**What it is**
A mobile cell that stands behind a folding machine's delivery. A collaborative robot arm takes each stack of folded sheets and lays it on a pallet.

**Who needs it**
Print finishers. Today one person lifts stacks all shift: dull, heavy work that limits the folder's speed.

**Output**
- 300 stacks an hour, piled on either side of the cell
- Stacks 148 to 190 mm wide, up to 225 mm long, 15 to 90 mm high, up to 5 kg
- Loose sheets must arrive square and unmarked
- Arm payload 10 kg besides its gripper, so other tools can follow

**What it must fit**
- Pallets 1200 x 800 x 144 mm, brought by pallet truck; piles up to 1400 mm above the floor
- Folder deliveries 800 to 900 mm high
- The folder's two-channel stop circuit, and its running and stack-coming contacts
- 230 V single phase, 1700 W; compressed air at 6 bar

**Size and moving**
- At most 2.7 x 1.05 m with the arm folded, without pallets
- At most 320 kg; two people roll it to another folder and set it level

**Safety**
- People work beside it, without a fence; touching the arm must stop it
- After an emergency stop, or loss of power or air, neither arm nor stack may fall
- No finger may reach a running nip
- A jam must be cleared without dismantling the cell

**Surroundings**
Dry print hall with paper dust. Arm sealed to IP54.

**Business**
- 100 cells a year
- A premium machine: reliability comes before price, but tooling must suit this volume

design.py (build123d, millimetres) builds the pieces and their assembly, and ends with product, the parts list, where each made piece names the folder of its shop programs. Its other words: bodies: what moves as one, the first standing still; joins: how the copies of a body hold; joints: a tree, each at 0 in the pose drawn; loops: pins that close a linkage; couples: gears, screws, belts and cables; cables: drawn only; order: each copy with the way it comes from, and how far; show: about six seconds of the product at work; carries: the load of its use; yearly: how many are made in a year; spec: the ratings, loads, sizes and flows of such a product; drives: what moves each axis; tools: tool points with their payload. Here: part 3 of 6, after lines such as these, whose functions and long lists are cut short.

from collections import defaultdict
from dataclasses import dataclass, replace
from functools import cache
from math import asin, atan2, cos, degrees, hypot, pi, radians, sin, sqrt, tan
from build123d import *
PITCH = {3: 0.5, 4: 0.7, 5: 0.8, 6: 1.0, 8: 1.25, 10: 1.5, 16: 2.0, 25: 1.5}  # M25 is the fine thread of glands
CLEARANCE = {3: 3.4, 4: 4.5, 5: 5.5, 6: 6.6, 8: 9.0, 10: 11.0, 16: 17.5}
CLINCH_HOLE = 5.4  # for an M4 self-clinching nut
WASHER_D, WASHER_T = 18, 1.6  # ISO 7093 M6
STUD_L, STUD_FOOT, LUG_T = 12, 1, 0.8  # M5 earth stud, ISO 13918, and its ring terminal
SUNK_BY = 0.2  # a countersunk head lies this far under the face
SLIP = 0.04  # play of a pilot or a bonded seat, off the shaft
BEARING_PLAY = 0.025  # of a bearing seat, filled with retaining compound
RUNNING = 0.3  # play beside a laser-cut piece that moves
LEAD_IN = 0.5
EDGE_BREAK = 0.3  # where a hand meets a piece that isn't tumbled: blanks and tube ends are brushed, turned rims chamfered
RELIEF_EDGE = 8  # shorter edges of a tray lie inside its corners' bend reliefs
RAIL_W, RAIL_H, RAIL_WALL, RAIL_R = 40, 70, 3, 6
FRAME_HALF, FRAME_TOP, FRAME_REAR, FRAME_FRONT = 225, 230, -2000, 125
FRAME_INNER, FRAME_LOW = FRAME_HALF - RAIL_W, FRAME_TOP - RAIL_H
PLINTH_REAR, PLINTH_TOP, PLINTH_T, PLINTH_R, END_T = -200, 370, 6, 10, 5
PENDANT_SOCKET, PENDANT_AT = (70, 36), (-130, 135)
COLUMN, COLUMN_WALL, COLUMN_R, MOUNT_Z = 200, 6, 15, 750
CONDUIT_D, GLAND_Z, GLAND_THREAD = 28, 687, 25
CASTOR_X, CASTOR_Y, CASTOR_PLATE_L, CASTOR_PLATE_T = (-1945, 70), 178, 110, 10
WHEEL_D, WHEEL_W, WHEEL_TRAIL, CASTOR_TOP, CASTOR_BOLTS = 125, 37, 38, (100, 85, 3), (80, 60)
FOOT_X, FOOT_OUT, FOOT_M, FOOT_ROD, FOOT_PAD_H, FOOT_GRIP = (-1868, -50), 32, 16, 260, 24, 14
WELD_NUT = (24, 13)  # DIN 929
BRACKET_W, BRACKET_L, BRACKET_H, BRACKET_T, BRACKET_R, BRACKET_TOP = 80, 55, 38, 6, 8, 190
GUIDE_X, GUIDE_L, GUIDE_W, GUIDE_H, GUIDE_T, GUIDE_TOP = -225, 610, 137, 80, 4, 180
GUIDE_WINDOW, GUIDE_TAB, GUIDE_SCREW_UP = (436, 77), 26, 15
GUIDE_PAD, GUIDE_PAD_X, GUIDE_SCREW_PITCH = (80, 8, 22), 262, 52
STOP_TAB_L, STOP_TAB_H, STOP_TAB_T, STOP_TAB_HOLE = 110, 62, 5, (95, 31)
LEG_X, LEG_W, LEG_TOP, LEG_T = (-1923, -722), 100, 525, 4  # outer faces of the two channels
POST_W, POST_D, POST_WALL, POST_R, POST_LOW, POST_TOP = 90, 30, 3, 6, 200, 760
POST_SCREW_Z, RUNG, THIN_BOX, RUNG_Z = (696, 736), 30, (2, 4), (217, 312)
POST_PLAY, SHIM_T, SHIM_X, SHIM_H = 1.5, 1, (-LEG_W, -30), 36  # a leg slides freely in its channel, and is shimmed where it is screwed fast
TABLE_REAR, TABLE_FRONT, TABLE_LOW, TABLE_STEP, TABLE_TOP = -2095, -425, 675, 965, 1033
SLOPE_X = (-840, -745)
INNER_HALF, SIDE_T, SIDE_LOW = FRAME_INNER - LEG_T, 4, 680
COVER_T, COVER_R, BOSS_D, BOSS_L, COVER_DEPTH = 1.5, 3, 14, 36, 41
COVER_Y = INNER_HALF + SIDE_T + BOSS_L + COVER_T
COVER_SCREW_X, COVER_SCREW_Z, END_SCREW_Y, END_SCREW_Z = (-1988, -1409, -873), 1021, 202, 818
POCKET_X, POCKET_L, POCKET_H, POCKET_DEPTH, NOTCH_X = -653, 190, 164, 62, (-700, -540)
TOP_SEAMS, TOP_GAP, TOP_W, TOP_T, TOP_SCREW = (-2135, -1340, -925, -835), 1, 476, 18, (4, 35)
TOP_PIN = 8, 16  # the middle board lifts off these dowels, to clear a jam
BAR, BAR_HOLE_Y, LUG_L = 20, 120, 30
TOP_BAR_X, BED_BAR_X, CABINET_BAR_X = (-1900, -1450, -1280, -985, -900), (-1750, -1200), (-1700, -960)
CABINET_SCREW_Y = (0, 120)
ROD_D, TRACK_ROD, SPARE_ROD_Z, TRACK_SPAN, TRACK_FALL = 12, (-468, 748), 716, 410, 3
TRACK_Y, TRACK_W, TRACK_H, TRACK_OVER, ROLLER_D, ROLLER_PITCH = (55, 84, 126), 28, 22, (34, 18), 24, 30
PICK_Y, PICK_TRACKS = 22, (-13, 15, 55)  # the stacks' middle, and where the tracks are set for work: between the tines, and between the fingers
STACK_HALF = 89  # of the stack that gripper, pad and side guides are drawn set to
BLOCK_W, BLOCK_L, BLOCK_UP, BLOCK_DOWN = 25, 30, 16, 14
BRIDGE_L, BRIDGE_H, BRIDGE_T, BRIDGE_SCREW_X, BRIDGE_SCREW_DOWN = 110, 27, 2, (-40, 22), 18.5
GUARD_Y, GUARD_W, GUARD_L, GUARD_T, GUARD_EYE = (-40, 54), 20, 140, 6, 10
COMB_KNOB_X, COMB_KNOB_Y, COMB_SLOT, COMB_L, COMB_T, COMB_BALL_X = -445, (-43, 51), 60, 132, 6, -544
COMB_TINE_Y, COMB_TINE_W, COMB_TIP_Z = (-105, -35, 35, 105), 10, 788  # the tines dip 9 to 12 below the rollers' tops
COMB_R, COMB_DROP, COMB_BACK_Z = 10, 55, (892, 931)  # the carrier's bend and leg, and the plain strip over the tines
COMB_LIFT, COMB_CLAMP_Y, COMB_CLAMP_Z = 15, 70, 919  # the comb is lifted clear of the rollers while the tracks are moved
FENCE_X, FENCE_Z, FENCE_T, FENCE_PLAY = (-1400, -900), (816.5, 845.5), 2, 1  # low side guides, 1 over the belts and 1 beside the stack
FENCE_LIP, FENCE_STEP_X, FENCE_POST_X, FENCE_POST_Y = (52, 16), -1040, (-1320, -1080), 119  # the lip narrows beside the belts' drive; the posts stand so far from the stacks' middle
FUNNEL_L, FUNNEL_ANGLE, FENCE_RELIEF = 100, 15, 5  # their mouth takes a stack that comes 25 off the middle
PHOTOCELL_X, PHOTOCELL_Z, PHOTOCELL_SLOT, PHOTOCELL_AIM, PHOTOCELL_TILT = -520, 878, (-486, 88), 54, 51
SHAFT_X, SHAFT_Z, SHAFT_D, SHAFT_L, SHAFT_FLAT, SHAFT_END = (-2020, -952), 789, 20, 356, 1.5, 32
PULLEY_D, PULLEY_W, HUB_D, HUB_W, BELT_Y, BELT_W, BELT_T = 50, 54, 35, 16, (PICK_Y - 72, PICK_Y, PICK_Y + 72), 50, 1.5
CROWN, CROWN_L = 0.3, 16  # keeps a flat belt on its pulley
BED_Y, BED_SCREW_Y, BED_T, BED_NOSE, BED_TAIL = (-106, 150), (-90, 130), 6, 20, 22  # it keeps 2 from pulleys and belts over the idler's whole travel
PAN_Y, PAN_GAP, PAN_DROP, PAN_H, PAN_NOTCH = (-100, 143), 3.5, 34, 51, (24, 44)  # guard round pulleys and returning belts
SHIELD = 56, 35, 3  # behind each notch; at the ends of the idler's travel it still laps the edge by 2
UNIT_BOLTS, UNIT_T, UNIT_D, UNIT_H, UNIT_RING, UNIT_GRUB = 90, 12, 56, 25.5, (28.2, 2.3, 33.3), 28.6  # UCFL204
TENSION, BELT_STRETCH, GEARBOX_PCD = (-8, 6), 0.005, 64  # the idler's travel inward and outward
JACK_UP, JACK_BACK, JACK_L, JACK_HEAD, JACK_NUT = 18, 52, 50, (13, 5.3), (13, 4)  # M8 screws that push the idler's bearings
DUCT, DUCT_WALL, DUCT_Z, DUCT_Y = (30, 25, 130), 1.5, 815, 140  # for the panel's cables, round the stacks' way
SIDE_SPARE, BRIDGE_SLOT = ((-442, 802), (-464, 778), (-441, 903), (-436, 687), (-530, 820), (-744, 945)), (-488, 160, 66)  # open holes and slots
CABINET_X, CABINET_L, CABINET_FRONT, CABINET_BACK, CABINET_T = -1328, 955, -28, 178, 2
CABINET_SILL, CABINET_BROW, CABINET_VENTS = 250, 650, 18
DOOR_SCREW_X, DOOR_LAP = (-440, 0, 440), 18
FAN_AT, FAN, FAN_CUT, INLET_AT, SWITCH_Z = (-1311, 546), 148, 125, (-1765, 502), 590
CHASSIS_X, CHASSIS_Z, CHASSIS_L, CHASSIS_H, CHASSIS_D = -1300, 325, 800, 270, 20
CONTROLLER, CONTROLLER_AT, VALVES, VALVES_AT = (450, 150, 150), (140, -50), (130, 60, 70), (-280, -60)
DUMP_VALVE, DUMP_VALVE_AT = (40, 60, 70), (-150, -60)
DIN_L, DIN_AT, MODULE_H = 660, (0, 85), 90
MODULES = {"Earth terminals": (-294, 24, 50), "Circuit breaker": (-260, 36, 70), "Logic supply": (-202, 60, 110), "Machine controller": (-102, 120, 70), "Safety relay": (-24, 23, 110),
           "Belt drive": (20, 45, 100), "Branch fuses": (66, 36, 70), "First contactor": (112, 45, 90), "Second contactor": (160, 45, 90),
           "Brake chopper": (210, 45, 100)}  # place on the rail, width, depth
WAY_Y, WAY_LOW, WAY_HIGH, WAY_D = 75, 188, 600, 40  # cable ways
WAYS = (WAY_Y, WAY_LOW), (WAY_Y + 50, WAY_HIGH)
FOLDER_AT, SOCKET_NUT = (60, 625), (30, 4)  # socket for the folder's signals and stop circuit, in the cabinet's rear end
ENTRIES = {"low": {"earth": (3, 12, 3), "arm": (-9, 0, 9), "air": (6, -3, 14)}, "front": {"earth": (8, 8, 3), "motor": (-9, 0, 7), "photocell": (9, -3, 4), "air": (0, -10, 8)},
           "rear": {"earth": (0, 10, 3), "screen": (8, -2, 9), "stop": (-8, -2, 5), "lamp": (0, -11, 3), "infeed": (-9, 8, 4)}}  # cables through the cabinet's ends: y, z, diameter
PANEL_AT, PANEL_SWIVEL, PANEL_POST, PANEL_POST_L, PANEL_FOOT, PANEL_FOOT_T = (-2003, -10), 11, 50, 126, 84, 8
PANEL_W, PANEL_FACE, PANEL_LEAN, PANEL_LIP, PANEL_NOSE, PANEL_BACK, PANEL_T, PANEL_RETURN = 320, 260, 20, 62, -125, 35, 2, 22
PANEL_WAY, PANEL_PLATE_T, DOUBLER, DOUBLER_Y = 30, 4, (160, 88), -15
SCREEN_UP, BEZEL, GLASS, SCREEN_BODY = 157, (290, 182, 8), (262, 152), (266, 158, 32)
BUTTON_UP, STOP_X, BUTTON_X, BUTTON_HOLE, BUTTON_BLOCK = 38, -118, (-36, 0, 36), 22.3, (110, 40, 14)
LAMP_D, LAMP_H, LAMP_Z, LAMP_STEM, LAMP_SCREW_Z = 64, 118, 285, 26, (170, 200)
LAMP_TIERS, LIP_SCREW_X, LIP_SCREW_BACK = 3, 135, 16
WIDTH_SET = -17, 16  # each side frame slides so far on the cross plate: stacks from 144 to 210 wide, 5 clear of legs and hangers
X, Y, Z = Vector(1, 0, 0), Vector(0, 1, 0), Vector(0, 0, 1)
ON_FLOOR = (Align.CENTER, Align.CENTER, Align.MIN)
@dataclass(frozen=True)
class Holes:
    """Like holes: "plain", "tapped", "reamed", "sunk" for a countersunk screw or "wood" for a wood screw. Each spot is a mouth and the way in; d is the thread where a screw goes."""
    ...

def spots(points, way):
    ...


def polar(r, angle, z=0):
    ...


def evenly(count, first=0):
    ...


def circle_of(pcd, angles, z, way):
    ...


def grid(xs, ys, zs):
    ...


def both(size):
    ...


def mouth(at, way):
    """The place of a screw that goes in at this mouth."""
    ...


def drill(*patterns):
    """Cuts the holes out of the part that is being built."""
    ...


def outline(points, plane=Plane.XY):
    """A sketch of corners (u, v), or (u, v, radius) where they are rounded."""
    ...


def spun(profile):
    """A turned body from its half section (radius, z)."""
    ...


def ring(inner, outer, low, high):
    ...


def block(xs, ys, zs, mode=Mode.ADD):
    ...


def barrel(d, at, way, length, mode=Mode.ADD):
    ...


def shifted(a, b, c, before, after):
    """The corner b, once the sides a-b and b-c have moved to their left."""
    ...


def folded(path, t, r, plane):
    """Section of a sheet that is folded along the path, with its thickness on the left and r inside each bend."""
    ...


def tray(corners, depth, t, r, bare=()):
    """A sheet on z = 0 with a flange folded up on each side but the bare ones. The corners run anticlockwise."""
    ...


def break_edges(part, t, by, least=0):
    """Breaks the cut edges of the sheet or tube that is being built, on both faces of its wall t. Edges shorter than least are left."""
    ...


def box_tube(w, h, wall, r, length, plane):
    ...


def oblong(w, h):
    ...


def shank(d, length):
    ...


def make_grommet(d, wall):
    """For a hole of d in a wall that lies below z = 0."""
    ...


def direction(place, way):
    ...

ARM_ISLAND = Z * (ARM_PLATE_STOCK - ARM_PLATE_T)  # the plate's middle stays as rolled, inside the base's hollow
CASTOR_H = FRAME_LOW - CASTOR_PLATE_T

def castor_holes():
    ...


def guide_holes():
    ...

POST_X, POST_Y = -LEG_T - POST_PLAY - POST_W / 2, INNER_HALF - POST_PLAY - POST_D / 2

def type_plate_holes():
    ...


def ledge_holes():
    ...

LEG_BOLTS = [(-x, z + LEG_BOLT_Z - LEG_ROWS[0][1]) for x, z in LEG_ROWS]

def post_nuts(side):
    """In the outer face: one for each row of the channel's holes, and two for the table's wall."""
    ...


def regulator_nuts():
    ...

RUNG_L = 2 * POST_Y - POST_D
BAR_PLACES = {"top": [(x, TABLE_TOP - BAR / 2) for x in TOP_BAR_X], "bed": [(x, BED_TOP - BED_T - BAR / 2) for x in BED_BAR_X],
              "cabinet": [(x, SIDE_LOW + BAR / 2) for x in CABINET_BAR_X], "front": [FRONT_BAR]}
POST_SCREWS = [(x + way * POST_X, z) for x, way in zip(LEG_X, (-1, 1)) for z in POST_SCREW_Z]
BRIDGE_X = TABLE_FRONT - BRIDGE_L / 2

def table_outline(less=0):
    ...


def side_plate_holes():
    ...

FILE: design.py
def make_side_plate(broken=EDGE_BREAK):
    with BuildPart() as plate:
        with BuildSketch(Plane.XZ):
            add(outline(table_outline(COVER_T + 0.5)))
            with Locations((sum(NOTCH_X) / 2, TABLE_STEP)):
                RectangleRounded(NOTCH_X[1] - NOTCH_X[0], 2 * (POCKET_H - 7), 6, mode=Mode.SUBTRACT)
            with Locations(*[(SHAFT_X[1], SHAFT_Z + z) for z in both(UNIT_BOLTS / 2)]):
                Circle(CLEARANCE[10] / 2, mode=Mode.SUBTRACT)
            with Locations(*[(SHAFT_X[0] - sum(TENSION) / 2, SHAFT_Z + z) for z in both(UNIT_BOLTS / 2)]):
                SlotCenterToCenter(TENSION[1] - TENSION[0], CLEARANCE[10], mode=Mode.SUBTRACT)  # the belts are tensioned and tracked here
            with Locations((PHOTOCELL_SLOT[0], PHOTOCELL_Z)):
                SlotCenterToCenter(PHOTOCELL_SLOT[1], CLEARANCE[5], mode=Mode.SUBTRACT)
        extrude(amount=-SIDE_T)
        break_edges(plate, SIDE_T, broken)
        drill(Holes("plain", CLEARANCE[8], SIDE_T, spots([(x, 0, z) for x, z in POST_SCREWS], Y)), *side_plate_holes())
    return plate.part


def lug_holes():
    return Holes("tapped", 6, BAR, spots([(BAR / 2, END_SCREW_Y - INNER_HALF - SIDE_T, 0)], -X))


def make_cover_lug():
    with BuildPart() as lug:
        block(both(BAR / 2), (0, LUG_L), both(BAR / 2))
        drill(lug_holes())
    return lug.part


def jack_holes():
    return Holes("tapped", 8, BAR, spots([(BAR / 2, JACK_UP, 0)], -X))


def make_jack_block():
    with BuildPart() as jack:
        block(both(BAR / 2), (0, LUG_L), both(BAR / 2))
        drill(jack_holes())
    return jack.part


def make_jack_screw():
    with BuildPart() as screw:
        with BuildSketch():
            RegularPolygon(JACK_HEAD[0] / 2, 6, major_radius=False)
        extrude(amount=JACK_HEAD[1])
        add(spun([*shank(8, JACK_L), (4, 0), (0, 0)]))
    return screw.part


def make_cable_duct():
    with BuildPart() as duct:
        with BuildSketch():
            RectangleRounded(*DUCT[:2], 2, align=(Align.CENTER, Align.MAX))
            offset(amount=-DUCT_WALL, mode=Mode.SUBTRACT)
        extrude(amount=DUCT[2])
    return duct.part


def boss_holes():
    return Holes("tapped", 6, 12, spots([(0, 0, BOSS_L)], -Z), True)


def make_cover_boss():
    with BuildPart() as boss:
        Cylinder(BOSS_D / 2, BOSS_L, align=ON_FLOOR)
        drill(boss_holes())
    return boss.part


def end_holes(half=INNER_HALF):
    return Holes("tapped", 6, 15, [(Y * side * half, -side * Y) for side in (-1, 1)], True)


def bar_half(name):
    return INNER_HALF - BRIDGE_T * (name == "bridge")


def bar_holes(name):
    across = spots(grid([0], {"cabinet": CABINET_SCREW_Y, "bed": BED_SCREW_Y}.get(name, both(BAR_HOLE_Y)), [-BAR / 2]), Z)
    tapped, pins = [Holes("tapped", 6, BAR, across)], [Holes("reamed", TOP_PIN[0], TOP_PIN[1] / 2, [(at + Z * BAR, -Z) for at, _ in across], True)]
    return [end_holes(bar_half(name)), *{"bed": tapped, "cabinet": tapped, "top": [Holes("wood", TOP_SCREW[0], BAR, across)], "rest": pins}.get(name, [])]


def make_bar(name):
    with BuildPart() as bar:
        Box(BAR, 2 * bar_half(name), BAR)
        drill(*bar_holes(name))
    return bar.part


def make_cross_rod():
    with BuildPart() as rod:
        barrel(ROD_D, -Y * INNER_HALF, Y, 2 * INNER_HALF)
        drill(end_holes())
    return rod.part


def cover_holes():
    """On the near cover, whose outer face lies on y = 0."""
    y = COVER_Y - END_SCREW_Y
    return [Holes("plain", CLEARANCE[6], COVER_T, spots(grid(COVER_SCREW_X, [0], [COVER_SCREW_Z]), Y)),
            Holes("plain", CLEARANCE[6], COVER_T, [(Vector(TABLE_FRONT, y, END_SCREW_Z), -X), (Vector(TABLE_REAR, y, END_SCREW_Z), X)])]


def make_far_cover(broken=EDGE_BREAK):
    with BuildPart() as cover:
        add(make_near_cover(broken))
        mirror(about=Plane.XZ, mode=Mode.REPLACE)
    return cover.part


@cache
def make_near_cover(broken=EDGE_BREAK):
    with BuildPart() as cover:
        with Locations(Plane.XZ):
            add(tray(table_outline(), COVER_DEPTH, COVER_T, COVER_R, bare=[3]))
        mirror(about=Plane.XZ, mode=Mode.REPLACE)
        with BuildSketch(Plane.XZ):
            with Locations((POCKET_X, TABLE_STEP - POCKET_H / 2)):
                RectangleRounded(POCKET_L - 24, POCKET_H - 28, 6)
            with Locations(Vector(shifted(*table_outline()[2:5], COVER_R + COVER_T, 0)) - X * COVER_T):
                SlotOverall(6 * COVER_T, 2 * COVER_T, rotation=90)  # bend relief
        extrude(amount=-COVER_T, mode=Mode.SUBTRACT)
        drill(*cover_holes())
        break_edges(cover, COVER_T, broken, RELIEF_EDGE)
    return cover.part


def make_side_pocket():
    return tray(oblong(POCKET_L, POCKET_H), POCKET_DEPTH, COVER_T, COVER_T)


SLOPE_L = hypot(SLOPE_X[1] - SLOPE_X[0], TABLE_TOP - TABLE_STEP)


def make_slope_cap():
    with BuildPart() as cap:
        block((7, SLOPE_L - 1), both((COVER_DEPTH - COVER_T) / 2), (-COVER_T, 0))
    return cap.part


def panel_foot_spots(z):
    return spots(grid(both(PANEL_FOOT / 2 - 9), both(PANEL_FOOT / 2 - 9), [z]), Z)


PANEL_FOOT_PLACE = Pos(*PANEL_AT, TABLE_TOP + TOP_T) * Rot(0, 0, PANEL_SWIVEL)


BOARDS = dict(zip(("rear", "middle", "front"), zip(TOP_SEAMS, TOP_SEAMS[1:])))


def top_holes(name):
    start, end = BOARDS[name]
    d, depth = (TOP_PIN[0] + 0.5, TOP_PIN[1] / 2 + 2) if name == "middle" else (0.7 * TOP_SCREW[0], TOP_SCREW[1] - BAR)
    holes = [Holes("plain", d, depth, spots(grid([x - start for x in TOP_BAR_X if start < x < end], both(BAR_HOLE_Y), [0]), Z))]
    if name == "rear":
        foot = Pos(-start, 0, -TABLE_TOP) * PANEL_FOOT_PLACE
        holes += [Holes("plain", CLEARANCE[6], TOP_T, [((foot * Pos(at)).position, way) for at, way in panel_foot_spots(-TOP_T)]),
                  Holes("plain", PANEL_WAY, TOP_T, spots([foot.position - Z * TOP_T], Z))]
    return holes


def make_top_board(name):
    start, end = BOARDS[name]
    with BuildPart() as board:
        with BuildSketch():
            RectangleRounded(end - start - TOP_GAP, TOP_W, 2, align=(Align.MIN, Align.CENTER))
        extrude(amount=TOP_T)
        drill(*top_holes(name))
    return board.part


def bed_holes():
    """For its screws, and for the side guides' posts."""
    return [Holes("sunk", 6, BED_T, spots(grid(BED_BAR_X, BED_SCREW_Y, [0]), -Z)),
            Holes("tapped", 6, BED_T, spots(grid(FENCE_POST_X, [PICK_Y + y for y in both(FENCE_POST_Y)], [0]), -Z))]


def make_belt_bed(broken=EDGE_BREAK):
    """Its tongues roof the gaps between and beside the driving pulleys; the idler's stand in windows, and it runs on to the guard's end."""
    (near, far), rear, front = BED_Y, PAN_X[0], SHAFT_X[1] + BED_NOSE
    openings = (SHAFT_X[0] - TENSION[1] - BED_TAIL, SHAFT_X[0] - TENSION[0] + BED_NOSE), (SHAFT_X[1] - BED_NOSE, front + BED_NOSE)
    with BuildPart() as bed:
        with BuildSketch():
            add(outline([(rear, near, 5), (front, near, 5), (front, far, 5), (rear, far, 5)]))
            for a, b in openings:
                with Locations(*[((a + b) / 2, y) for y in BELT_Y]):
                    RectangleRounded(b - a, PULLEY_W + 4, 1.5, mode=Mode.SUBTRACT)
        extrude(amount=-BED_T)
        break_edges(bed, BED_T, broken)
        drill(*bed_holes())
    return bed.part


PAN_X = [x + way * (PULLEY_D / 2 + BELT_T + PAN_GAP + COVER_T) for x, way in zip((SHAFT_X[0] - TENSION[1], SHAFT_X[1]), (-1, 1))]


def make_belt_guard(broken=EDGE_BREAK):
    """Its floor lies on z = 0; it closes the idler's nips up to the bed, and the driving pulleys' up to the shaft's height."""
    (rear, front), (near, far) = PAN_X, PAN_Y
    with BuildPart() as pan:
        add(tray([(rear, near), (front, near), (front, far), (rear, far)], PAN_H, COVER_T, COVER_T))
        for x, notch, (inward, outward) in zip(SHAFT_X, PAN_NOTCH, (TENSION, (0, 0))):
            block((x - notch / 2 - outward, x + notch / 2 - inward), both(INNER_HALF), (PAN_DROP - SHAFT_D / 2 - 3, PAN_H), Mode.SUBTRACT)
        block((SHAFT_X[1], SHAFT_X[1] + PULLEY_D), both(INNER_HALF), (PAN_DROP, PAN_H), Mode.SUBTRACT)
        for x, z in BAR_PLACES["bed"]:
            block((x - BAR / 2 - RUNNING, x + BAR / 2 + RUNNING), both(INNER_HALF), (z - BAR / 2 - SHAFT_Z + PAN_DROP, PAN_H), Mode.SUBTRACT)
        break_edges(pan, COVER_T, broken, RELIEF_EDGE)
    return pan.part


def make_shaft_shield():
    """It hangs on the shaft between hub and guard, and moves with the idler; the bed keeps it from turning."""
    width, height, thick = SHIELD
    with BuildPart() as shield:
        with BuildSketch(Plane.XZ):
            RectangleRounded(width, height, 1)
            Circle(SHAFT_D / 2 + 0.2, mode=Mode.SUBTRACT)
        extrude(amount=thick / 2, both=True)
    return shield.part


def make_belt_shaft():
    with BuildPart() as shaft:
        Cylinder(SHAFT_D / 2, SHAFT_L)
        block((SHAFT_D / 2 - SHAFT_FLAT, SHAFT_D), both(SHAFT_D), both(SHAFT_L / 2 - SHAFT_END), Mode.SUBTRACT)  # for the set screws
    return shaft.part


def pulley_profile():
    r, half = (SHAFT_D + SLIP) / 2, PULLEY_W / 2
    rim = [(PULLEY_D / 2 - 1, half), (PULLEY_D / 2 - CROWN, half - 1), (PULLEY_D / 2, half - CROWN_L)]
    return [(r + LEAD_IN, -half), *[(u, -z) for u, z in rim], *rim[::-1], (HUB_D / 2, half),
            (HUB_D / 2, half + HUB_W - 1), (HUB_D / 2 - 1, half + HUB_W), (r + LEAD_IN, half + HUB_W), (r, half + HUB_W - LEAD_IN), (r, LEAD_IN - half)]


def hub_holes(z):
    return Holes("tapped", 6, (HUB_D - SHAFT_D) / 2 + 1, spots([(HUB_D / 2, 0, z)], -X))


PULLEY_SCREW_Z = (PULLEY_W + HUB_W) / 2


def make_belt_pulley():
    with BuildPart() as pulley:
        add(spun(pulley_profile()))
        drill(hub_holes(PULLEY_SCREW_Z))
    return pulley.part


def make_belt():
    with BuildPart() as belt:
        with BuildSketch(Plane.XZ):
            SlotCenterToCenter(SHAFT_X[1] - SHAFT_X[0], PULLEY_D + 2 * BELT_T)
            SlotCenterToCenter(SHAFT_X[1] - SHAFT_X[0], PULLEY_D, mode=Mode.SUBTRACT)
        extrude(amount=BELT_W / 2, both=True)
    return belt.part

def make_bearing_unit():
    with BuildPart() as unit:
        with BuildSketch():
            SlotCenterToCenter(UNIT_BOLTS, 23)
            add(outline([(UNIT_BOLTS / 2 + 28, 0, 10), (0, 33, 30), (-UNIT_BOLTS / 2 - 28, 0, 10), (0, -33, 30)]))
            with GridLocations(UNIT_BOLTS, 1, 2, 1):
                Circle(6, mode=Mode.SUBTRACT)
        extrude(amount=UNIT_T)
        barrel(UNIT_D, (0, 0, 0), Z, UNIT_H)
        barrel(UNIT_RING[0] + 0.2, (0, 0, 0), Z, UNIT_H, Mode.SUBTRACT)
    return unit.part


def grub_thread():
    return Holes("tapped", 6, 5, spots([(0, UNIT_RING[0] / 2, UNIT_GRUB)], -Y))


def make_bearing_collar():
    with BuildPart() as collar:
        add(spun(ring(SHAFT_D + BEARING_PLAY, *UNIT_RING)))
        drill(grub_thread())
    return collar.part


def gearbox_threads():
    return Holes("tapped", 6, 12, circle_of(GEARBOX_PCD, evenly(4, 45), 0, Z))


GEARBOX_W, MOTOR_D = 60, 56


def make_gear_motor():
    with BuildPart() as unit:
        block((-38, 70), both(38), (0, GEARBOX_W))
        fillet(unit.edges().filter_by(Axis.Z), 8)
        barrel(MOTOR_D, (42, 38, GEARBOX_W / 2), Y, 125)
        barrel(HUB_D + 0.2, (0, 0, 0), Z, GEARBOX_W, Mode.SUBTRACT)
        drill(gearbox_threads())
    return unit.part


def make_gear_motor_shaft():
    with BuildPart() as sleeve:
        add(spun(ring(SHAFT_D + SLIP, HUB_D, 2, GEARBOX_W + HUB_W)))
        drill(hub_holes(GEARBOX_W + HUB_W / 2))
    return sleeve.part


def track_block_holes():
    return [Holes("plain", ROD_D + 0.2, BLOCK_W, spots([(0, BLOCK_W / 2, 0)], -Y)), Holes("tapped", 6, (BLOCK_L - ROD_D) / 2 + 1, spots([(BLOCK_L / 2, 0, 0)], -X)),
            Holes("tapped", 4, BLOCK_UP - ROD_D / 2 + 0.5, spots([(0, 0, BLOCK_UP)], -Z))]


def make_track_block():
    with BuildPart() as clamp:
        block(both(BLOCK_L / 2), both(BLOCK_W / 2), (-BLOCK_DOWN, BLOCK_UP))
        drill(*track_block_holes())
    return clamp.part


def track_holes():
    return Holes("plain", CLEARANCE[4], 2, spots([(0, 0, 2), (-TRACK_SPAN, 0, 2)], -Z))


def make_track_channel():
    with BuildPart() as track:
        ends = (-TRACK_SPAN - TRACK_OVER[0], TRACK_OVER[1])
        block(ends, both(TRACK_W / 2), (0, TRACK_H))
        block(ends, both(TRACK_W / 2 - 2), (2, TRACK_H), Mode.SUBTRACT)
        drill(track_holes())
    return track.part


def make_track_rollers():
    with BuildPart() as rollers:
        for x in [*(-18 - k * ROLLER_PITCH for k in range(TRACK_SPAN // ROLLER_PITCH)), -TRACK_SPAN - 18]:
            with Locations(Pos(x, 0, TRACK_H - 6) * Rot(90, 0, 0)):
                add(spun([(0, -TRACK_W / 2 + 2), (3, -TRACK_W / 2 + 2), (3, -9), (ROLLER_D / 2, -9), (ROLLER_D / 2, 9), (3, 9), (3, TRACK_W / 2 - 2), (0, TRACK_W / 2 - 2)]))
    return rollers.part


def bridge_holes():
    z = -BRIDGE_SCREW_DOWN
    return [Holes("plain", CLEARANCE[6], BRIDGE_T, [(Vector(x, side * INNER_HALF, z), -side * Y) for x in BRIDGE_SCREW_X for side in (-1, 1)]),
            Holes("plain", CLEARANCE[5], BRIDGE_T, spots(grid([BRIDGE_L / 2], GUARD_Y, [z]), -X))]


def make_bridge(broken=EDGE_BREAK):
    with BuildPart() as bridge:
        with Locations(Rot(180, 0, 0)):
            add(tray(oblong(BRIDGE_L, 2 * INNER_HALF), BRIDGE_H, BRIDGE_T, BRIDGE_T, bare=[3]))
        with BuildSketch():
            with Locations(*[(COMB_KNOB_X - BRIDGE_X - COMB_SLOT / 2, y) for y in COMB_KNOB_Y]):
                SlotCenterToCenter(COMB_SLOT, CLEARANCE[5])
            with Locations(*[(BRIDGE_SLOT[0] - BRIDGE_X, y) for y in both(BRIDGE_SLOT[1])]):
                SlotCenterToCenter(BRIDGE_SLOT[2], CLEARANCE[5])
        extrude(amount=-BRIDGE_T, mode=Mode.SUBTRACT)
        break_edges(bridge, BRIDGE_T, broken, RELIEF_EDGE)
        drill(*bridge_holes())
    return bridge.part


def guard_holes():
    return Holes("tapped", 5, GUARD_T, spots([(0, 0, 0)], -X))


def make_guard_bar():
    with BuildPart() as bar:
        with BuildSketch(Plane.YZ):
            with Locations((0, GUARD_EYE - GUARD_L / 2)):
                RectangleRounded(GUARD_W, GUARD_L, 2)
        extrude(amount=-GUARD_T)
        drill(guard_holes())
    return bar.part


COMB_FRONT, COMB_TOP, COMB_HALF = COMB_KNOB_X + 8, TABLE_STEP - BRIDGE_T, COMB_TINE_Y[-1] + COMB_TINE_W / 2
COMB_FACE = COMB_FRONT - COMB_L + COMB_T  # where the stack stops


def comb_holes():
    """In the carrier, whose top lies on z = 0: for the knobs above it, and for those that clamp the comb."""
    return [Holes("tapped", 5, COMB_T, spots([*grid([COMB_KNOB_X], COMB_KNOB_Y, [0]), (COMB_BALL_X, 0, 0)], -Z)),
            Holes("tapped", 6, COMB_T, spots(grid([COMB_FACE], both(COMB_CLAMP_Y), [COMB_CLAMP_Z - COMB_TOP]), -X))]


def make_comb_carrier():
    rear = COMB_FRONT - COMB_L
    with BuildPart() as carrier:
        extrude(folded([(COMB_FRONT, 0), (rear, 0), (rear, -COMB_DROP)], COMB_T, COMB_R, Plane.XZ), COMB_HALF, both=True)
        drill(*comb_holes())
    return carrier.part


def make_stop_comb():
    root, top = COMB_BACK_Z
    with BuildPart() as comb:
        with BuildSketch(Plane.YZ):
            add(outline([(-COMB_HALF, COMB_TIP_Z), (COMB_HALF, COMB_TIP_Z), (COMB_HALF, top, 4), (-COMB_HALF, top, 4)]))
            for a, b in zip(COMB_TINE_Y, COMB_TINE_Y[1:]):
                with Locations(((a + b) / 2, COMB_TIP_Z)):
                    RectangleRounded(b - a - COMB_TINE_W, 2 * (root - COMB_TIP_Z), 4, mode=Mode.SUBTRACT)
            with Locations(*[(y, COMB_CLAMP_Z - COMB_LIFT / 2) for y in both(COMB_CLAMP_Y)]):
                SlotCenterToCenter(COMB_LIFT, CLEARANCE[6], rotation=90, mode=Mode.SUBTRACT)
        extrude(amount=COMB_T)
    return comb.part


def make_far_guide():
    """The face that guides the stack lies on y = 0. It hangs by its slotted lip, and its rear end is bent out as a funnel."""
    (throat, end), (low, top), (wide, narrow), tip = FENCE_X, FENCE_Z, FENCE_LIP, polar(FUNNEL_L, 180 - FUNNEL_ANGLE)
    with BuildPart() as guide:
        extrude(folded([(throat + tip.X, tip.Y), (throat, 0), (end, 0)], FENCE_T, FENCE_T, Plane.XY.offset(low)), top - low - FENCE_RELIEF)
        extrude(folded([(wide, top), (0, top), (0, low)], FENCE_T, FENCE_T, Plane.YZ.offset(end)), throat + 2 * FENCE_RELIEF - end)
        with BuildSketch(Plane.XY.offset(top)):
            with Locations((end, wide)):
                RectangleRounded(2 * (end - FENCE_STEP_X), 2 * (wide - narrow), 5)
            with Locations(*[(x, FENCE_POST_Y - STACK_HALF - FENCE_PLAY - sum(WIDTH_SET) / 2) for x in FENCE_POST_X]):
                SlotCenterToCenter(WIDTH_SET[1] - WIDTH_SET[0], CLEARANCE[6], rotation=90)
        extrude(amount=-FENCE_T, mode=Mode.SUBTRACT)
    return guide.part


def make_near_guide():
    with BuildPart() as guide:
        add(make_far_guide())
        mirror(about=Plane.XZ, mode=Mode.REPLACE)
    return guide.part


def make_wing_knob():
    with BuildPart() as knob:
        extrude(outline([(-5, 4), (5, 4), (16, 10, 4), (16, 19, 4), (-16, 19, 4), (-16, 10, 4)], Plane.XZ), 3, both=True)
        add(spun([(0, -8), (2.5, -8), (2.5, 0), (6, 0), (5, 16, 2), (0, 16)]))
    return knob.part


def make_ball_knob():
    with BuildPart() as knob:
        with Locations((0, 0, 16)):
            Sphere(13)
        barrel(11, (0, 0, 0), Z, 8)
        barrel(5, (0, 0, 0), -Z, 6)
    return knob.part


def photocell_thread():
    return Holes("tapped", 5, 10, spots([(0, 0, 0)], -Y))


def make_photocell():
    with BuildPart() as cell:
        block(both(12), (-34, 0), both(17))
        fillet(cell.edges().filter_by(Axis.Y), 3)
        barrel(14, (0, -25, 0), polar(-1, PHOTOCELL_AIM), 18)  # tilted, it looks down between two tines at the stack's front edge
        drill(photocell_thread())
    return cell.part


# ================================================================ cabinet: x from its middle
FAN_X, INLET_X = FAN_AT[0] - CABINET_X, INLET_AT[0] - CABINET_X
DOOR_SCREW_Z = CABINET_SILL - DOOR_LAP / 2, CABINET_BROW + DOOR_LAP / 2


def fan_spots(y):
    return spots(grid(both(FAN / 2 - 5.5), [y], both(FAN / 2 - 20)), -Y)


def inlet_spots(y):
    return spots(grid([0], [y], both(48)), -Y)


def cabinet_holes():
    inside = CABINET_FRONT + CABINET_T
    front = [(at + Vector(FAN_X, 0, FAN_AT[1]), way) for at, way in fan_spots(inside)] + [(at + Vector(INLET_X, 0, INLET_AT[1]), way) for at, way in inlet_spots(inside)]
    return [Holes("plain", CLEARANCE[4], CABINET_T, front),
            Holes("plain", CLEARANCE[6], CABINET_T, spots(grid([x - CABINET_X for x in CABINET_BAR_X], CABINET_SCREW_Y, [SIDE_LOW - CABINET_T]), Z)),
            Holes("plain", CLINCH_HOLE, CABINET_T, spots(grid(DOOR_SCREW_X, [CABINET_BACK - CABINET_T], DOOR_SCREW_Z), Y))]


def make_cabinet_body(broken=EDGE_BREAK):
    path = [(CABINET_BACK, CABINET_BROW), (CABINET_BACK, SIDE_LOW), (CABINET_FRONT, SIDE_LOW), (CABINET_FRONT, FRAME_LOW), (CABINET_BACK, FRAME_LOW), (CABINET_BACK, CABINET_SILL)]
    with BuildPart() as body:
        extrude(folded(path, CABINET_T, CABINET_T, Plane.YZ), CABINET_L / 2, both=True)
        with BuildSketch(Plane.XZ.offset(-CABINET_FRONT)):
            with Locations((FAN_X, FAN_AT[1])):
                RectangleRounded(FAN_CUT, FAN_CUT, 2)
            with Locations((INLET_X, INLET_AT[1])):
                RectangleRounded(32, 76, 2)
            with Locations((INLET_X, SWITCH_Z)):
                Circle(BUTTON_HOLE / 2)
        extrude(amount=-CABINET_T, mode=Mode.SUBTRACT)
        break_edges(body, CABINET_T, broken)
        drill(*cabinet_holes())
    return body.part


def make_cabinet_end(front):
    """Its tongue closes the corner behind the door. The fan's air leaves by the front end, away from the mains inlet."""
    t = CABINET_T
    with BuildPart() as end:
        with BuildSketch(Plane.YZ):
            with Locations(((CABINET_FRONT + CABINET_BACK) / 2, (FRAME_LOW + SIDE_LOW) / 2)):
                RectangleRounded(CABINET_BACK - CABINET_FRONT - 2 * t, SIDE_LOW - FRAME_LOW - 2 * t, t)
            with Locations((CABINET_BACK - t, (CABINET_SILL + CABINET_BROW) / 2)):
                Rectangle(2 * t, CABINET_BROW - CABINET_SILL - 2 * RUNNING)
            with Locations(*(WAYS if front else WAYS[1:])):
                Circle(WAY_D / 2, mode=Mode.SUBTRACT)
            if front:
                with Locations(*[(40, WAY_HIGH - 14 * k) for k in range(CABINET_VENTS)]):
                    SlotOverall(90, 6, mode=Mode.SUBTRACT)
            else:
                with Locations(FOLDER_AT):
                    Circle((GLAND_THREAD + 0.5) / 2, mode=Mode.SUBTRACT)
        extrude(amount=t / 2, both=True)
    return end.part


def make_cable_entry(name):
    """A closed grommet, pierced so that it seals round each cable and grips it."""
    out = -1 if name == "rear" else 1
    with BuildPart() as entry:
        with Locations(Rot(0, 90 * out, 0)):
            add(make_grommet(WAY_D, CABINET_T))
            add(spun([(0, -CABINET_T), (WAY_D / 2 - 1, -CABINET_T), (WAY_D / 2 - 1, 0), (0, 0)]))
        for y, z, d in ENTRIES[name].values():
            barrel(d, (-5, y, z), X, 10, Mode.SUBTRACT)
    return entry.part


def door_holes():
    return Holes("plain", CLEARANCE[4], CABINET_T, spots(grid(DOOR_SCREW_X, [CABINET_T], DOOR_SCREW_Z), -Y))


def make_cabinet_door(broken=EDGE_BREAK):
    with BuildPart() as door:
        with BuildSketch(Plane.XZ):
            with Locations((0, (CABINET_SILL + CABINET_BROW) / 2)):
                RectangleRounded(CABINET_L, CABINET_BROW - CABINET_SILL + 2 * DOOR_LAP, 4)
        extrude(amount=-CABINET_T)
        break_edges(door, CABINET_T, broken)
        drill(door_holes())
    return door.part


def lug_spots(width, y):
    return spots(grid(both(width / 2 + 8), [y], [0]), -Y)


def chassis_holes():
    units = ((CONTROLLER[0], CONTROLLER_AT), (VALVES[0], VALVES_AT), (DUMP_VALVE[0], DUMP_VALVE_AT), (DIN_L - 40, DIN_AT))
    return Holes("plain", CLINCH_HOLE, CABINET_T, [(at + Vector(x, 0, z), Y) for width, (x, z) in units for at, _ in lug_spots(width, -CABINET_T)])


def make_chassis():
    with BuildPart() as chassis:
        extrude(folded([(-CHASSIS_D, -CHASSIS_H / 2), (0, -CHASSIS_H / 2), (0, CHASSIS_H / 2), (-CHASSIS_D, CHASSIS_H / 2)], CABINET_T, CABINET_T, Plane.YZ), CHASSIS_L / 2, both=True)
        drill(chassis_holes())
    return chassis.part


def case_holes(width, t=2):
    return Holes("plain", CLEARANCE[4], t, lug_spots(width, t))


def make_cased_unit(width, depth, height):
    with BuildPart() as unit:
        block(both(width / 2), (0, depth), both(height / 2))
        chamfer(unit.edges().group_by(Axis.Y)[-1], 3)
        block(both(width / 2 + 16), (0, 2), both(15))
        drill(case_holes(width))
    return unit.part


def make_din_rail():
    half = [(12.5, 1), (12.5, 7.5), (17.5, 7.5), (17.5, 6.5), (13.5, 6.5), (13.5, 0)]  # EN 60715, 35 x 7.5
    with BuildPart() as rail:
        extrude(outline([(y, z) for z, y in half] + [(y, -z) for z, y in half[::-1]], Plane.YZ), DIN_L / 2, both=True)
        drill(case_holes(DIN_L - 40, 1))
    return rail.part


def make_din_module(width, depth):
    with BuildPart() as module:
        half = [(4, MODULE_H / 2), (0.7 * depth, MODULE_H / 2), (0.7 * depth, 25), (depth, 25)]
        extrude(outline([*half, *[(y, -z) for y, z in half[::-1]]], Plane.YZ), width / 2, both=True)
        block(both(width), (6.5, 7.5), both(17.5), Mode.SUBTRACT)
        block(both(width), (0, 6.5), both(15.5), Mode.SUBTRACT)
    return module.part


def make_filter_fan():
    with BuildPart() as fan:
        block(both(FAN / 2), (-10, 0), both(FAN / 2))
        chamfer(fan.edges().group_by(Axis.Y)[0], 3)
        block(both(FAN_CUT / 2 - 2), (0, 55), both(FAN_CUT / 2 - 2))
        for k in range(8):
            block(both(FAN / 2 - 14), (-10, -3), (13 * k - 60, 13 * k - 53), Mode.SUBTRACT)  # louvres
        block(both(10), (-12, -10), (46, 68))
        barrel(114, (0, -4, 0), Y, 59, Mode.SUBTRACT)
        barrel(44, (0, 4, 0), Y, 42)
        for a in evenly(5):
            with Locations(Pos(0, 30, 0) * Rot(0, a, 0) * Pos(39, 0, 0) * Rot(35, 0, 0)):
                Box(38, 1.5, 26)
        drill(Holes("tapped", 4, 9, fan_spots(0)))
    return fan.part


def make_filter_mat():
    with BuildPart() as mat:
        barrel(114, (0, -4, 0), Y, 8)
    return mat.part


def make_power_socket():
    with BuildPart() as socket:
        block(both(22), (-10, 0), both(56))
        block(both(19), (-32, -10), both(42))
        fillet(socket.edges().filter_by(Axis.Y), 5)
        block(both(15), (0, 18), both(37))
        for z in both(24):
            block(both(27), (-38, -18), (z - 6, z + 6))  # locking levers
        drill(Holes("tapped", 4, 9, inlet_spots(0)))
    return socket.part


# ================================================================ operator panel: origin on top of its post
LEAN = radians(PANEL_LEAN)
NOSE = (PANEL_NOSE, PANEL_LIP * sin(LEAN))
BROW = (NOSE[0] + PANEL_FACE * sin(LEAN), NOSE[1] + PANEL_FACE * cos(LEAN))
PANEL_H = BROW[1] - (PANEL_BACK - BROW[0]) * tan(LEAN)
PANEL_SIDE = [(PANEL_BACK, PANEL_H), BROW, NOSE, (PANEL_NOSE + PANEL_LIP * cos(LEAN), 0), (PANEL_BACK, 0)]
PANEL_FRONT = Pos(0, *NOSE) * Rot(90 - PANEL_LEAN, 0, 0)  # y up the face, z out of it
PANEL_SCREWS = grid(both(PANEL_W / 2 - 30), [PANEL_BACK], (PANEL_RETURN - 7, PANEL_H - PANEL_RETURN + 7))


def screen_spots(z):
    return spots(grid(both(BEZEL[0] / 2 - 5), both(50), [z]), Z)


def lip_spots(y, way):
    return [((PANEL_FRONT * Pos(x, y, -LIP_SCREW_BACK)).position, direction(PANEL_FRONT, way)) for x in both(LIP_SCREW_X)]


def panel_holes():
    return Holes("plain", CLINCH_HOLE, PANEL_T, spots([p - Y * PANEL_T for p in PANEL_SCREWS], Y) + lip_spots(PANEL_T, -Y))


def make_panel_shell():
    with BuildPart() as shell:
        extrude(folded([(PANEL_BACK, PANEL_H - PANEL_RETURN), *PANEL_SIDE, (PANEL_BACK, PANEL_RETURN)], PANEL_T, PANEL_T, Plane.YZ), PANEL_W / 2 - PANEL_T, both=True)
        with BuildSketch(Plane(PANEL_FRONT)):
            with Locations((0, SCREEN_UP)):
                RectangleRounded(SCREEN_BODY[0] + 2, SCREEN_BODY[1] + 2, 1)
            with Locations(*[(at.X, SCREEN_UP + at.Y) for at, _ in screen_spots(0)]):
                Circle(CLEARANCE[3] / 2)
            with Locations(*[(x, BUTTON_UP) for x in (STOP_X, *BUTTON_X)]):
                Circle(BUTTON_HOLE / 2)
        extrude(amount=-PANEL_T, mode=Mode.SUBTRACT)
        barrel(PANEL_WAY, (0, 0, 0), Z, PANEL_T, Mode.SUBTRACT)
        drill(panel_holes())
    return shell.part


def make_panel_doubler():
    with BuildPart() as plate:
        with BuildSketch():
            with Locations((0, DOUBLER_Y)):
                RectangleRounded(*DOUBLER, 6)
            Circle(PANEL_WAY / 2, mode=Mode.SUBTRACT)
        extrude(amount=PANEL_PLATE_T)
    return plate.part


def make_panel_cheek():
    with BuildPart() as cheek:
        extrude(outline([(*p, 2 * PANEL_T) for p in PANEL_SIDE], Plane.YZ), PANEL_T / 2, both=True)
    return cheek.part


def panel_back_holes():
    return [Holes("plain", CLEARANCE[4], PANEL_T, spots([p + Y * PANEL_T for p in PANEL_SCREWS], -Y)),
            Holes("plain", CLEARANCE[4], PANEL_T, spots(grid([0], [PANEL_BACK], LAMP_SCREW_Z), Y)),
            Holes("plain", 8, PANEL_T, spots([(0, PANEL_BACK, sum(LAMP_SCREW_Z) / 2)], Y))]


def make_panel_back(broken=EDGE_BREAK):
    with BuildPart() as back:
        with BuildSketch(Plane.XZ.offset(-PANEL_BACK)):
            with Locations((0, PANEL_H / 2)):
                RectangleRounded(PANEL_W - 8, PANEL_H - 8, 3)
        extrude(amount=-PANEL_T)
        break_edges(back, PANEL_T, broken)
        drill(*panel_back_holes())
    return back.part


def make_panel_post():
    return box_tube(PANEL_POST, PANEL_POST, RAIL_WALL, RAIL_R, PANEL_POST_L, Plane.XY)


def panel_foot_holes():
    return Holes("tapped", 6, PANEL_FOOT_T, panel_foot_spots(0))


def make_panel_foot(holes):
    with BuildPart() as foot:
        with BuildSketch():
            RectangleRounded(PANEL_FOOT, PANEL_FOOT, 6)
            Circle(PANEL_WAY / 2, mode=Mode.SUBTRACT)
        extrude(amount=holes.depth)
        drill(holes)
    return foot.part


def make_panel_backing():
    """Under the board, so that the foot's screws don't sink into the wood."""
    return make_panel_foot(Holes("plain", CLEARANCE[6], PANEL_PLATE_T, panel_foot_spots(0)))


def make_screen():
    with BuildPart() as screen:
        with BuildSketch():
            RectangleRounded(*BEZEL[:2], 8)
        extrude(amount=BEZEL[2])
        chamfer(screen.edges().group_by(Axis.Z)[-1], 1.5)
        with BuildSketch(Plane.XY.offset(BEZEL[2])):  # recess for the glass, with room round it
            RectangleRounded(GLASS[0] + 2.4, GLASS[1] + 2.4, 9)
        extrude(amount=-2, mode=Mode.SUBTRACT)
        block(both(SCREEN_BODY[0] / 2), both(SCREEN_BODY[1] / 2), (-SCREEN_BODY[2], 0))
        drill(Holes("tapped", 3, 5.5, screen_spots(0)))
    return screen.part


def make_screen_glass():
    with BuildPart() as glass:
        with BuildSketch():
            RectangleRounded(*GLASS, 8)
        extrude(amount=2)
    return glass.part


def make_button(neck, d, height):
    """The head of a 22 mm panel switch, with its threaded neck below z = 0."""
    with BuildPart() as head:
        add(spun([(0, -neck), (11, -neck), (11, 0), (d / 2, 0), (d / 2, height, 2), (d / 2 - 4, height), (d / 2 - 4, height - 1), (0, height - 1)]))
    return head.part


def make_stop_mushroom():
    with BuildPart() as head:
        add(spun([(0, -1), (12, -1), (12, 8), (20, 8), (20, 24, 9), (0, 26)]))
    return head.part


def make_contact_block():
    with BuildPart() as contacts:
        block(both(15), both(15), (-40, 0))
        fillet(contacts.edges().filter_by(Axis.Z), 4)
        barrel(22, (0, 0, 0), -Z, 14, Mode.SUBTRACT)
    return contacts.part


def make_button_block():
    with BuildPart() as bezel:
        with BuildSketch():
            RectangleRounded(*BUTTON_BLOCK[:2], 5)
            with Locations(*[(x, 0) for x in BUTTON_X]):
                Circle(BUTTON_HOLE / 2, mode=Mode.SUBTRACT)
        extrude(amount=BUTTON_BLOCK[2])
    return bezel.part


def lamp_threads():
    return Holes("tapped", 4, 9, spots(grid([0], [-LAMP_STEM / 2], LAMP_SCREW_Z), Y))


def make_signal_lamp():
    r = LAMP_D / 2
    with BuildPart() as lamp:
        block(both(LAMP_STEM / 2), both(LAMP_STEM / 2), (LAMP_SCREW_Z[0] - 12, PANEL_H))
        add(spun([(0, PANEL_H), (16, PANEL_H), (16, LAMP_Z), (r, LAMP_Z + 6, 5), (r, LAMP_Z + LAMP_H, 8), (0, LAMP_Z + LAMP_H)]))
        for k in range(1, LAMP_TIERS):  # seams between its tiers
            add(spun(ring(LAMP_D - 2, LAMP_D + 2, *[LAMP_Z + k * LAMP_H / LAMP_TIERS + z for z in both(0.6)])), mode=Mode.SUBTRACT)
        drill(lamp_threads())
    return lamp.part


# ================================================================ where each copy stands, and the order of assembly
# Screws in the arm and the gripper, and all set screws, go in with threadlocker, which is not listed as a join
PLACES, BODIES = defaultdict(list), defaultdict(list, frame=[])
JOINS, GROUPS, JOINTS, COUPLES, LOOPS, DRIVES, CABLES = [], [], [], [], [], [], []
HERE = Location()


def copy(piece, place=HERE, body="frame"):
    PLACES[piece].append(place)
    BODIES[body].append(f"{piece}-{len(PLACES[piece])}")
    return BODIES[body][-1]


def copies(piece, shape):
    return [place * shape for place in PLACES[piece]]


def point(place, at=(0, 0, 0)):
    return [round(v, 4) for v in (place * Pos(at)).position]


def axis(place, way=Z):
    return [round(v, 6) for v in direction(place, Vector(way).normalized())]


def put(names, way=None, travel=0, place=HERE):
    step = {"put": [names] if isinstance(names, str) else list(names)}
    return step | {"from": axis(place, way), "travel": travel} if way is not None else step


def group(name, steps):
    GROUPS.append({"group": name, "steps": steps})
    return "@" + name


def join(a, others, how):
    JOINS.extend([a, b, how] for b in ([others] if isinstance(others, str) else others))


def by_way(names, *moves, place=HERE):
    return {"put": names, "path": [list(direction(place, move)) for move in moves]}


def screws(head, d, length, place, at, body="frame", path=()):
    """Screws at these spots, and the steps that drive them; path is their way in, where that isn't straight."""
    steps = defaultdict(list)
    for spot, way in at:
        steps[tuple(axis(place, -way))].append(copy(f"{head} screw {'M' * (head != 'Wood')}{d}x{length}", place * mouth(spot + way * SUNK_BY * (head == "Countersunk"), way), body))
    return [by_way(names, *path) if path else put(names, Vector(way), length + 4) for way, names in steps.items()]


def inserts(piece, host, place, at, how, body="frame"):
    """Nuts or grommets in these holes of the host, and the steps that set them."""
    steps = defaultdict(list)
    for spot, way in at:
        steps[tuple(axis(place, -way))].append(copy(piece, place * mouth(spot, way), body))
    join(host, [name for names in steps.values() for name in names], how)
    return [put(names, Vector(way), 16) for way, names in steps.items()]


def facing(at, out, along):
    return Location(Plane(origin=at, x_dir=along, z_dir=out))


def earth(host, place, path=(15 * Z,)):
    """A weld stud of its own, with a ring terminal under a serrated nut."""
    stud_ = copy("Earth stud", place)
    join(host, stud_, "weld")
    return [by_way([name], *path, place=place) for name in (stud_, copy("Earth lug", place * Pos(0, 0, STUD_FOOT)), copy("Earth nut", place * Pos(0, 0, STUD_FOOT + LUG_T)))]


def cable(d, finish, *runs):
    """Each run is a body, a place on it, and points with their directions there."""
    CABLES.append({"d": d, "finish": finish, "through": [[body, point(place, at), axis(place, way)] for body, place, marks in runs for at, way in marks]})


def hinge(name, on, moves, place, way=Z, **more):
    JOINTS.append({"name": name, "type": "hinge", "on": on, "moves": moves, "at": point(place), "axis": axis(place, way), **more})


def slide(name, on, moves, place, limits, way=Z, **more):
    JOINTS.append({"name": name, "type": "slide", "on": on, "moves": moves, "at": point(place), "axis": axis(place, way), "range": limits, **more})


TURNED = Rot(0, 0, 180)
LEG_PLACES = Pos(LEG_X[0], 0, 0) * TURNED, Pos(LEG_X[1], 0, 0)
PANEL = PANEL_FOOT_PLACE * Pos(0, 0, PANEL_FOOT_T + PANEL_POST_L)
EARTHS = {"cabinet": facing((-1650, CABINET_FRONT + CABINET_T, 520), Y, -Z), "door": facing((-1730, CABINET_BACK, 625), -Y, -Z), "frame": facing((LEG_X[1] - LEG_T, 20, 280), -X, -Z),
          "table": facing((-1030, -INNER_HALF, 715), Y, X), "panel": PANEL * facing((60, DOUBLER_Y, PANEL_T + PANEL_PLATE_T), Z, -X)}


def build_frame():
    mid = FRAME_LOW + RAIL_H / 2
    rail_places = [Pos(FRAME_REAR, side * (FRAME_HALF - RAIL_W / 2), mid) for side in (-1, 1)]
    rails = [copy("Rail", place) for place in rail_places]
    cross = copy("Cross tube", Pos(FRAME_REAR + RAIL_W / 2, -FRAME_INNER, mid) * Rot(0, 0, 90))
    legs = [copy("Leg channel", place) for place in LEG_PLACES]
    deck, end = copy("Deck", Pos(LEG_X[1], 0, FRAME_TOP)), copy("End plate", Pos(FRAME_FRONT, 0, 0))
    plinth, back = copy("Plinth", Pos(0, 0, PLINTH_TOP)), copy("Plinth back", Pos(PLINTH_REAR, 0, PLINTH_TOP))
    column, arm_plate = copy("Column", Pos(0, 0, PLINTH_TOP)), copy("Arm plate", Pos(0, 0, MOUNT_Z))
    plates = [copy("Castor plate", Pos(x, 0, CASTOR_H)) for x in CASTOR_X]
    feet = [Pos(x, side * FRAME_HALF, BRACKET_TOP) * Rot(0, 0, 90 * side) for x in FOOT_X for side in (-1, 1)]
    brackets, nuts = [copy("Foot bracket", place) for place in feet], [copy("Weld nut", place * Pos(FOOT_OUT, 0, -BRACKET_T - WELD_NUT[1])) for place in feet]
    guides = [Pos(GUIDE_X, side * (FRAME_HALF + GUIDE_PAD[1]), GUIDE_TOP) * Rot(0, 0, 90 - 90 * side) for side in (-1, 1)]
    pads = [[copy("Guide pad", place * Pos(x, 0, GUIDE_SCREW_UP)) for x in both(GUIDE_PAD_X)] for place in guides]
    for k, rail in enumerate(rails):
        join(rail, [cross, *legs, deck, plinth, end, *plates, *brackets[k::2], *pads[k]], "weld")  # MAG fillet welds throughout
    for bracket, nut in zip(brackets, nuts):
        join(bracket, nut, "weld")
    join(plinth, [back, column, end], "weld")
    join(column, arm_plate, "weld")
    pedestal = group("pedestal", [put(plinth), put(back, -X, 20), put(column, Z, 20), put(arm_plate, Z, 20)])
    steps = [put(rails), put([cross, *legs], Z, 90), put(deck, Z, 60), put(pedestal, Z, 60), put(end, X, 20), put(plates, -Z, 20),
             put(brackets[0::2] + pads[0], -Y, 20), put(brackets[1::2] + pads[1], Y, 20), put(nuts, -Z, 20), *earth(legs[1], EARTHS["frame"]),
             *inserts("Leg grommet", legs[1], HERE, spots([(LEG_X[1], WAY_Y, WAY_LOW)], -X), "snap"),
             *inserts("Plinth grommet", plinth, HERE, spots([(0, 0, PLINTH_TOP - PLINTH_T)], Z), "snap")]
    for k, (x, y) in enumerate((x, y) for x in CASTOR_X for y in both(CASTOR_Y)):
        fork, wheel, place = f"castor {k + 1}", f"wheel {k + 1}", Pos(x, y, 0)
        axle = place * Pos(-WHEEL_TRAIL, 0, WHEEL_D / 2) * Rot(90, 0, 0)
        steps.append(put([copy("Castor top", place), copy("Castor fork", place, fork), copy("Castor wheel", axle, wheel)], -Z, 20))
        for side in (-1, 1):
            steps += screws("Button", 8, 12, place, [(at, way) for at, way in castor_holes().spots if at.Y * side > 0], path=(-16 * Z, 120 * side * Y))
        hinge(fork, "frame", fork, place)
        hinge(wheel, fork, wheel, axle)
    for side, place in zip((-1, 1), guides):
        guide, stop = copy("Pallet guide", place), copy("Pallet stop", place * Pos(-side * (GUIDE_L + STOP_TAB_T) / 2, GUIDE_W - 25, -GUIDE_H))
        join(guide, stop, "weld")
        steps += [put(group(f"guide {side}", [put(guide), put(stop, -X, 20)]), side * Y, 80), *screws("Button", 6, 10, place, guide_holes().spots)]
    for k, place in enumerate((place * Pos(FOOT_OUT, 0, -BRACKET_TOP) for place in feet), 1):
        foot, low = f"foot {k}", FOOT_PAD_H - FOOT_GRIP
        rod, pad, knob = (copy(f"Foot {name}", place * Pos(0, 0, z), foot) for name, z in (("spindle", low), ("pad", 0), ("knob", low + FOOT_ROD - 1.5 * FOOT_M)))
        join(rod, [pad, knob], "glue")  # threadlocker; the pad swivels on its bush
        steps += [put(rod, Z, FOOT_ROD), put(pad, -Z, 20), put(knob, Z, 25)]
        lift = BRACKET_TOP - BRACKET_T - WELD_NUT[1] - FOOT_PAD_H  # up, to roll the cell; it also goes down and jacks the cell level
        JOINTS.append({"name": foot, "type": "screw", "on": "frame", "moves": foot, "at": point(place), "axis": axis(place), "pitch": PITCH[FOOT_M], "range": [0, 360 * lift // PITCH[FOOT_M]]})
    plugs, cover = [copy("Tube plug", place) for place in rail_places], copy("Socket cover", Pos(*PENDANT_AT, PLINTH_TOP))
    for plug, rail in zip(plugs, rails):
        join(plug, rail, "press")
    join(cover, plinth, "snap")
    return [*steps, put(plugs, -X, 20), put(cover, Z, 20), put(copy("Conduit gland", mouth(Vector(COLUMN / 2, 0, GLAND_Z), -X)), X, 20),
            put(copy("Base socket", Pos(ARM_ISLAND + Z * MOUNT_Z)), Z, 20)]

def build_legs():
    """The table's height is set in steps of 20 by moving these screws along the channels' rows; drawn fast at the lowest but one."""
    steps = []
    for k, (place, names) in enumerate(zip(LEG_PLACES, (("Left post", "Right post"), ("Gauge post", "Right post"))), 1):
        places = [place * Pos(POST_X, side * POST_Y, 0) for side in (-1, 1)]
        posts = [copy(name, at) for name, at in zip(names, places)]
        rungs = [copy("Rung", place * Pos(POST_X - POST_W / 2 + POST_R + RUNG / 2, -RUNG_L / 2, z) * Rot(0, 0, 90)) for z in RUNG_Z]
        leg = [put(posts), put(rungs, -X, 60, place)]
        for post, at, side in zip(posts, places, (-1, 1)):
            join(post, rungs, "weld")
            nuts = post_nuts(side).spots
            leg += inserts("Small head rivet nut", post, at, nuts[:len(LEG_BOLTS)], "crimp") + inserts("Rivet nut M8", post, at, nuts[len(LEG_BOLTS):], "crimp")
        if names[0] == "Gauge post":
            leg += inserts("Rivet nut M5", posts[0], places[0], regulator_nuts().spots, "crimp")
        shims = [copy("Leg shim", place * Pos(0, y, 0)) for y in both(INNER_HALF - SHIM_T / 2)]
        steps += [put(group(f"leg {k}", leg), Z, LEG_TOP - POST_LOW + 10), put(shims, -X, LEG_W, place),
                  *screws("Button", 8, 20, place, [spot for side in (-1, 1) for spot in wall_spots(LEG_BOLTS, side, FRAME_INNER)])]
    front = LEG_PLACES[1]
    return [*steps, put([copy("Type plate", front), copy("Leg ledge", front)], X, 20),
            *screws("Button", 3, 6, front, type_plate_holes().spots), *screws("Button", 4, 8, front, ledge_holes().spots)]


CABINET = Pos(CABINET_X, 0, 0)
CHASSIS = Pos(CHASSIS_X, CABINET_FRONT + CABINET_T + CHASSIS_D, CHASSIS_Z)
FOLDER_SOCKET = CABINET * facing((2 - CABINET_L / 2, *FOLDER_AT), -X, Y)


def on_chassis(x, z):
    return CHASSIS * Pos(x, 0, z)


def build_cabinet():
    body, chassis = copy("Cabinet body", CABINET), copy("Chassis", CHASSIS)
    ends = [copy(name, CABINET * Pos(x, 0, 0)) for name, x in zip(("Cabinet rear end", "Cabinet end"), both((CABINET_L - CABINET_T) / 2 - 2))]
    join(body, [chassis, *ends], "weld")
    steps = [put(body), *inserts("Clinch nut", body, CABINET, cabinet_holes()[2].spots, "press"),
             put(group("chassis", [put(chassis), *inserts("Clinch nut", chassis, CHASSIS, chassis_holes().spots, "press")]), X, CABINET_L),
             put(ends[0], -X, 20), put(ends[1], X, 20), *earth(body, EARTHS["cabinet"])]
    for name, out, way in (("low", 1, WAYS[0]), ("front", 1, WAYS[1]), ("rear", -1, WAYS[1])):
        entry = copy(f"Cabinet {name} grommet", CABINET * Pos(out * (CABINET_L / 2 - 2), *way))
        join(ends[out > 0], entry, "snap")
        steps.append(put(entry, out * X, 16))
    steps += [put(copy("Folder socket", FOLDER_SOCKET), -X, 20), by_way([copy("Socket nut", FOLDER_SOCKET * Pos(0, 0, -CABINET_T - SOCKET_NUT[1]))], 20 * X, 150 * Y)]
    for name, (width, *_), at in (("Arm controller", CONTROLLER, CONTROLLER_AT), ("Valve block", VALVES, VALVES_AT), ("Dump valve", DUMP_VALVE, DUMP_VALVE_AT)):
        steps += [by_way([copy(name, on_chassis(*at))], 6 * Y, 70 * Z, 200 * Y), *screws("Button", 4, 8, on_chassis(*at), case_holes(width).spots)]
    rail_place = on_chassis(*DIN_AT)
    rail = copy("DIN rail", rail_place)
    modules = [copy(name, rail_place * Pos(x, 0, 0)) for name, (x, *_) in MODULES.items()]
    join(rail, modules, "clamp")
    steps += [put(group("rail", [put(rail), put(modules, X, DIN_L)]), Y, 200), *screws("Button", 4, 8, rail_place, case_holes(DIN_L - 40, 1).spots)]
    fan, socket = (Pos(x, CABINET_FRONT, z) for x, z in (FAN_AT, INLET_AT))
    switch = mouth(Vector(INLET_AT[0], CABINET_FRONT, SWITCH_Z), Y)
    steps += [put([copy("Filter fan", fan), copy("Filter mat", fan), copy("Power socket", socket), copy("Main switch", switch)], -Y, 70),
              put(copy("Contact block", switch * Pos(0, 0, -CABINET_T)), Y, 20), *screws("Button", 4, 10, CABINET, cabinet_holes()[0].spots)]
    bars, hangers = [copy("Cabinet bar", Pos(x, 0, z)) for x, z in BAR_PLACES["cabinet"]], [(at - Z * WASHER_T, way) for at, way in cabinet_holes()[1].spots]
    door_place, way_in = CABINET * Pos(0, CABINET_BACK, 0), (-60 * Z, 220 * Y)
    door = copy("Cabinet door", door_place)
    return group("cabinet", [*steps, put(bars, Z, 20), by_way([copy("Wide washer", CABINET * Pos(at)) for at, _ in hangers], *way_in), *screws("Cap", 6, 16, CABINET, hangers, path=way_in),
                             put(group("door", [put(door), *earth(door, EARTHS["door"])]), Y, 20), *screws("Button", 4, 8, door_place, door_holes().spots)])


DUCTS = Pos(TOP_BAR_X[0], INNER_HALF, DUCT_Z), Pos(TOP_BAR_X[0], DUCT_Y, TABLE_TOP - BAR) * Rot(90, 0, 0)
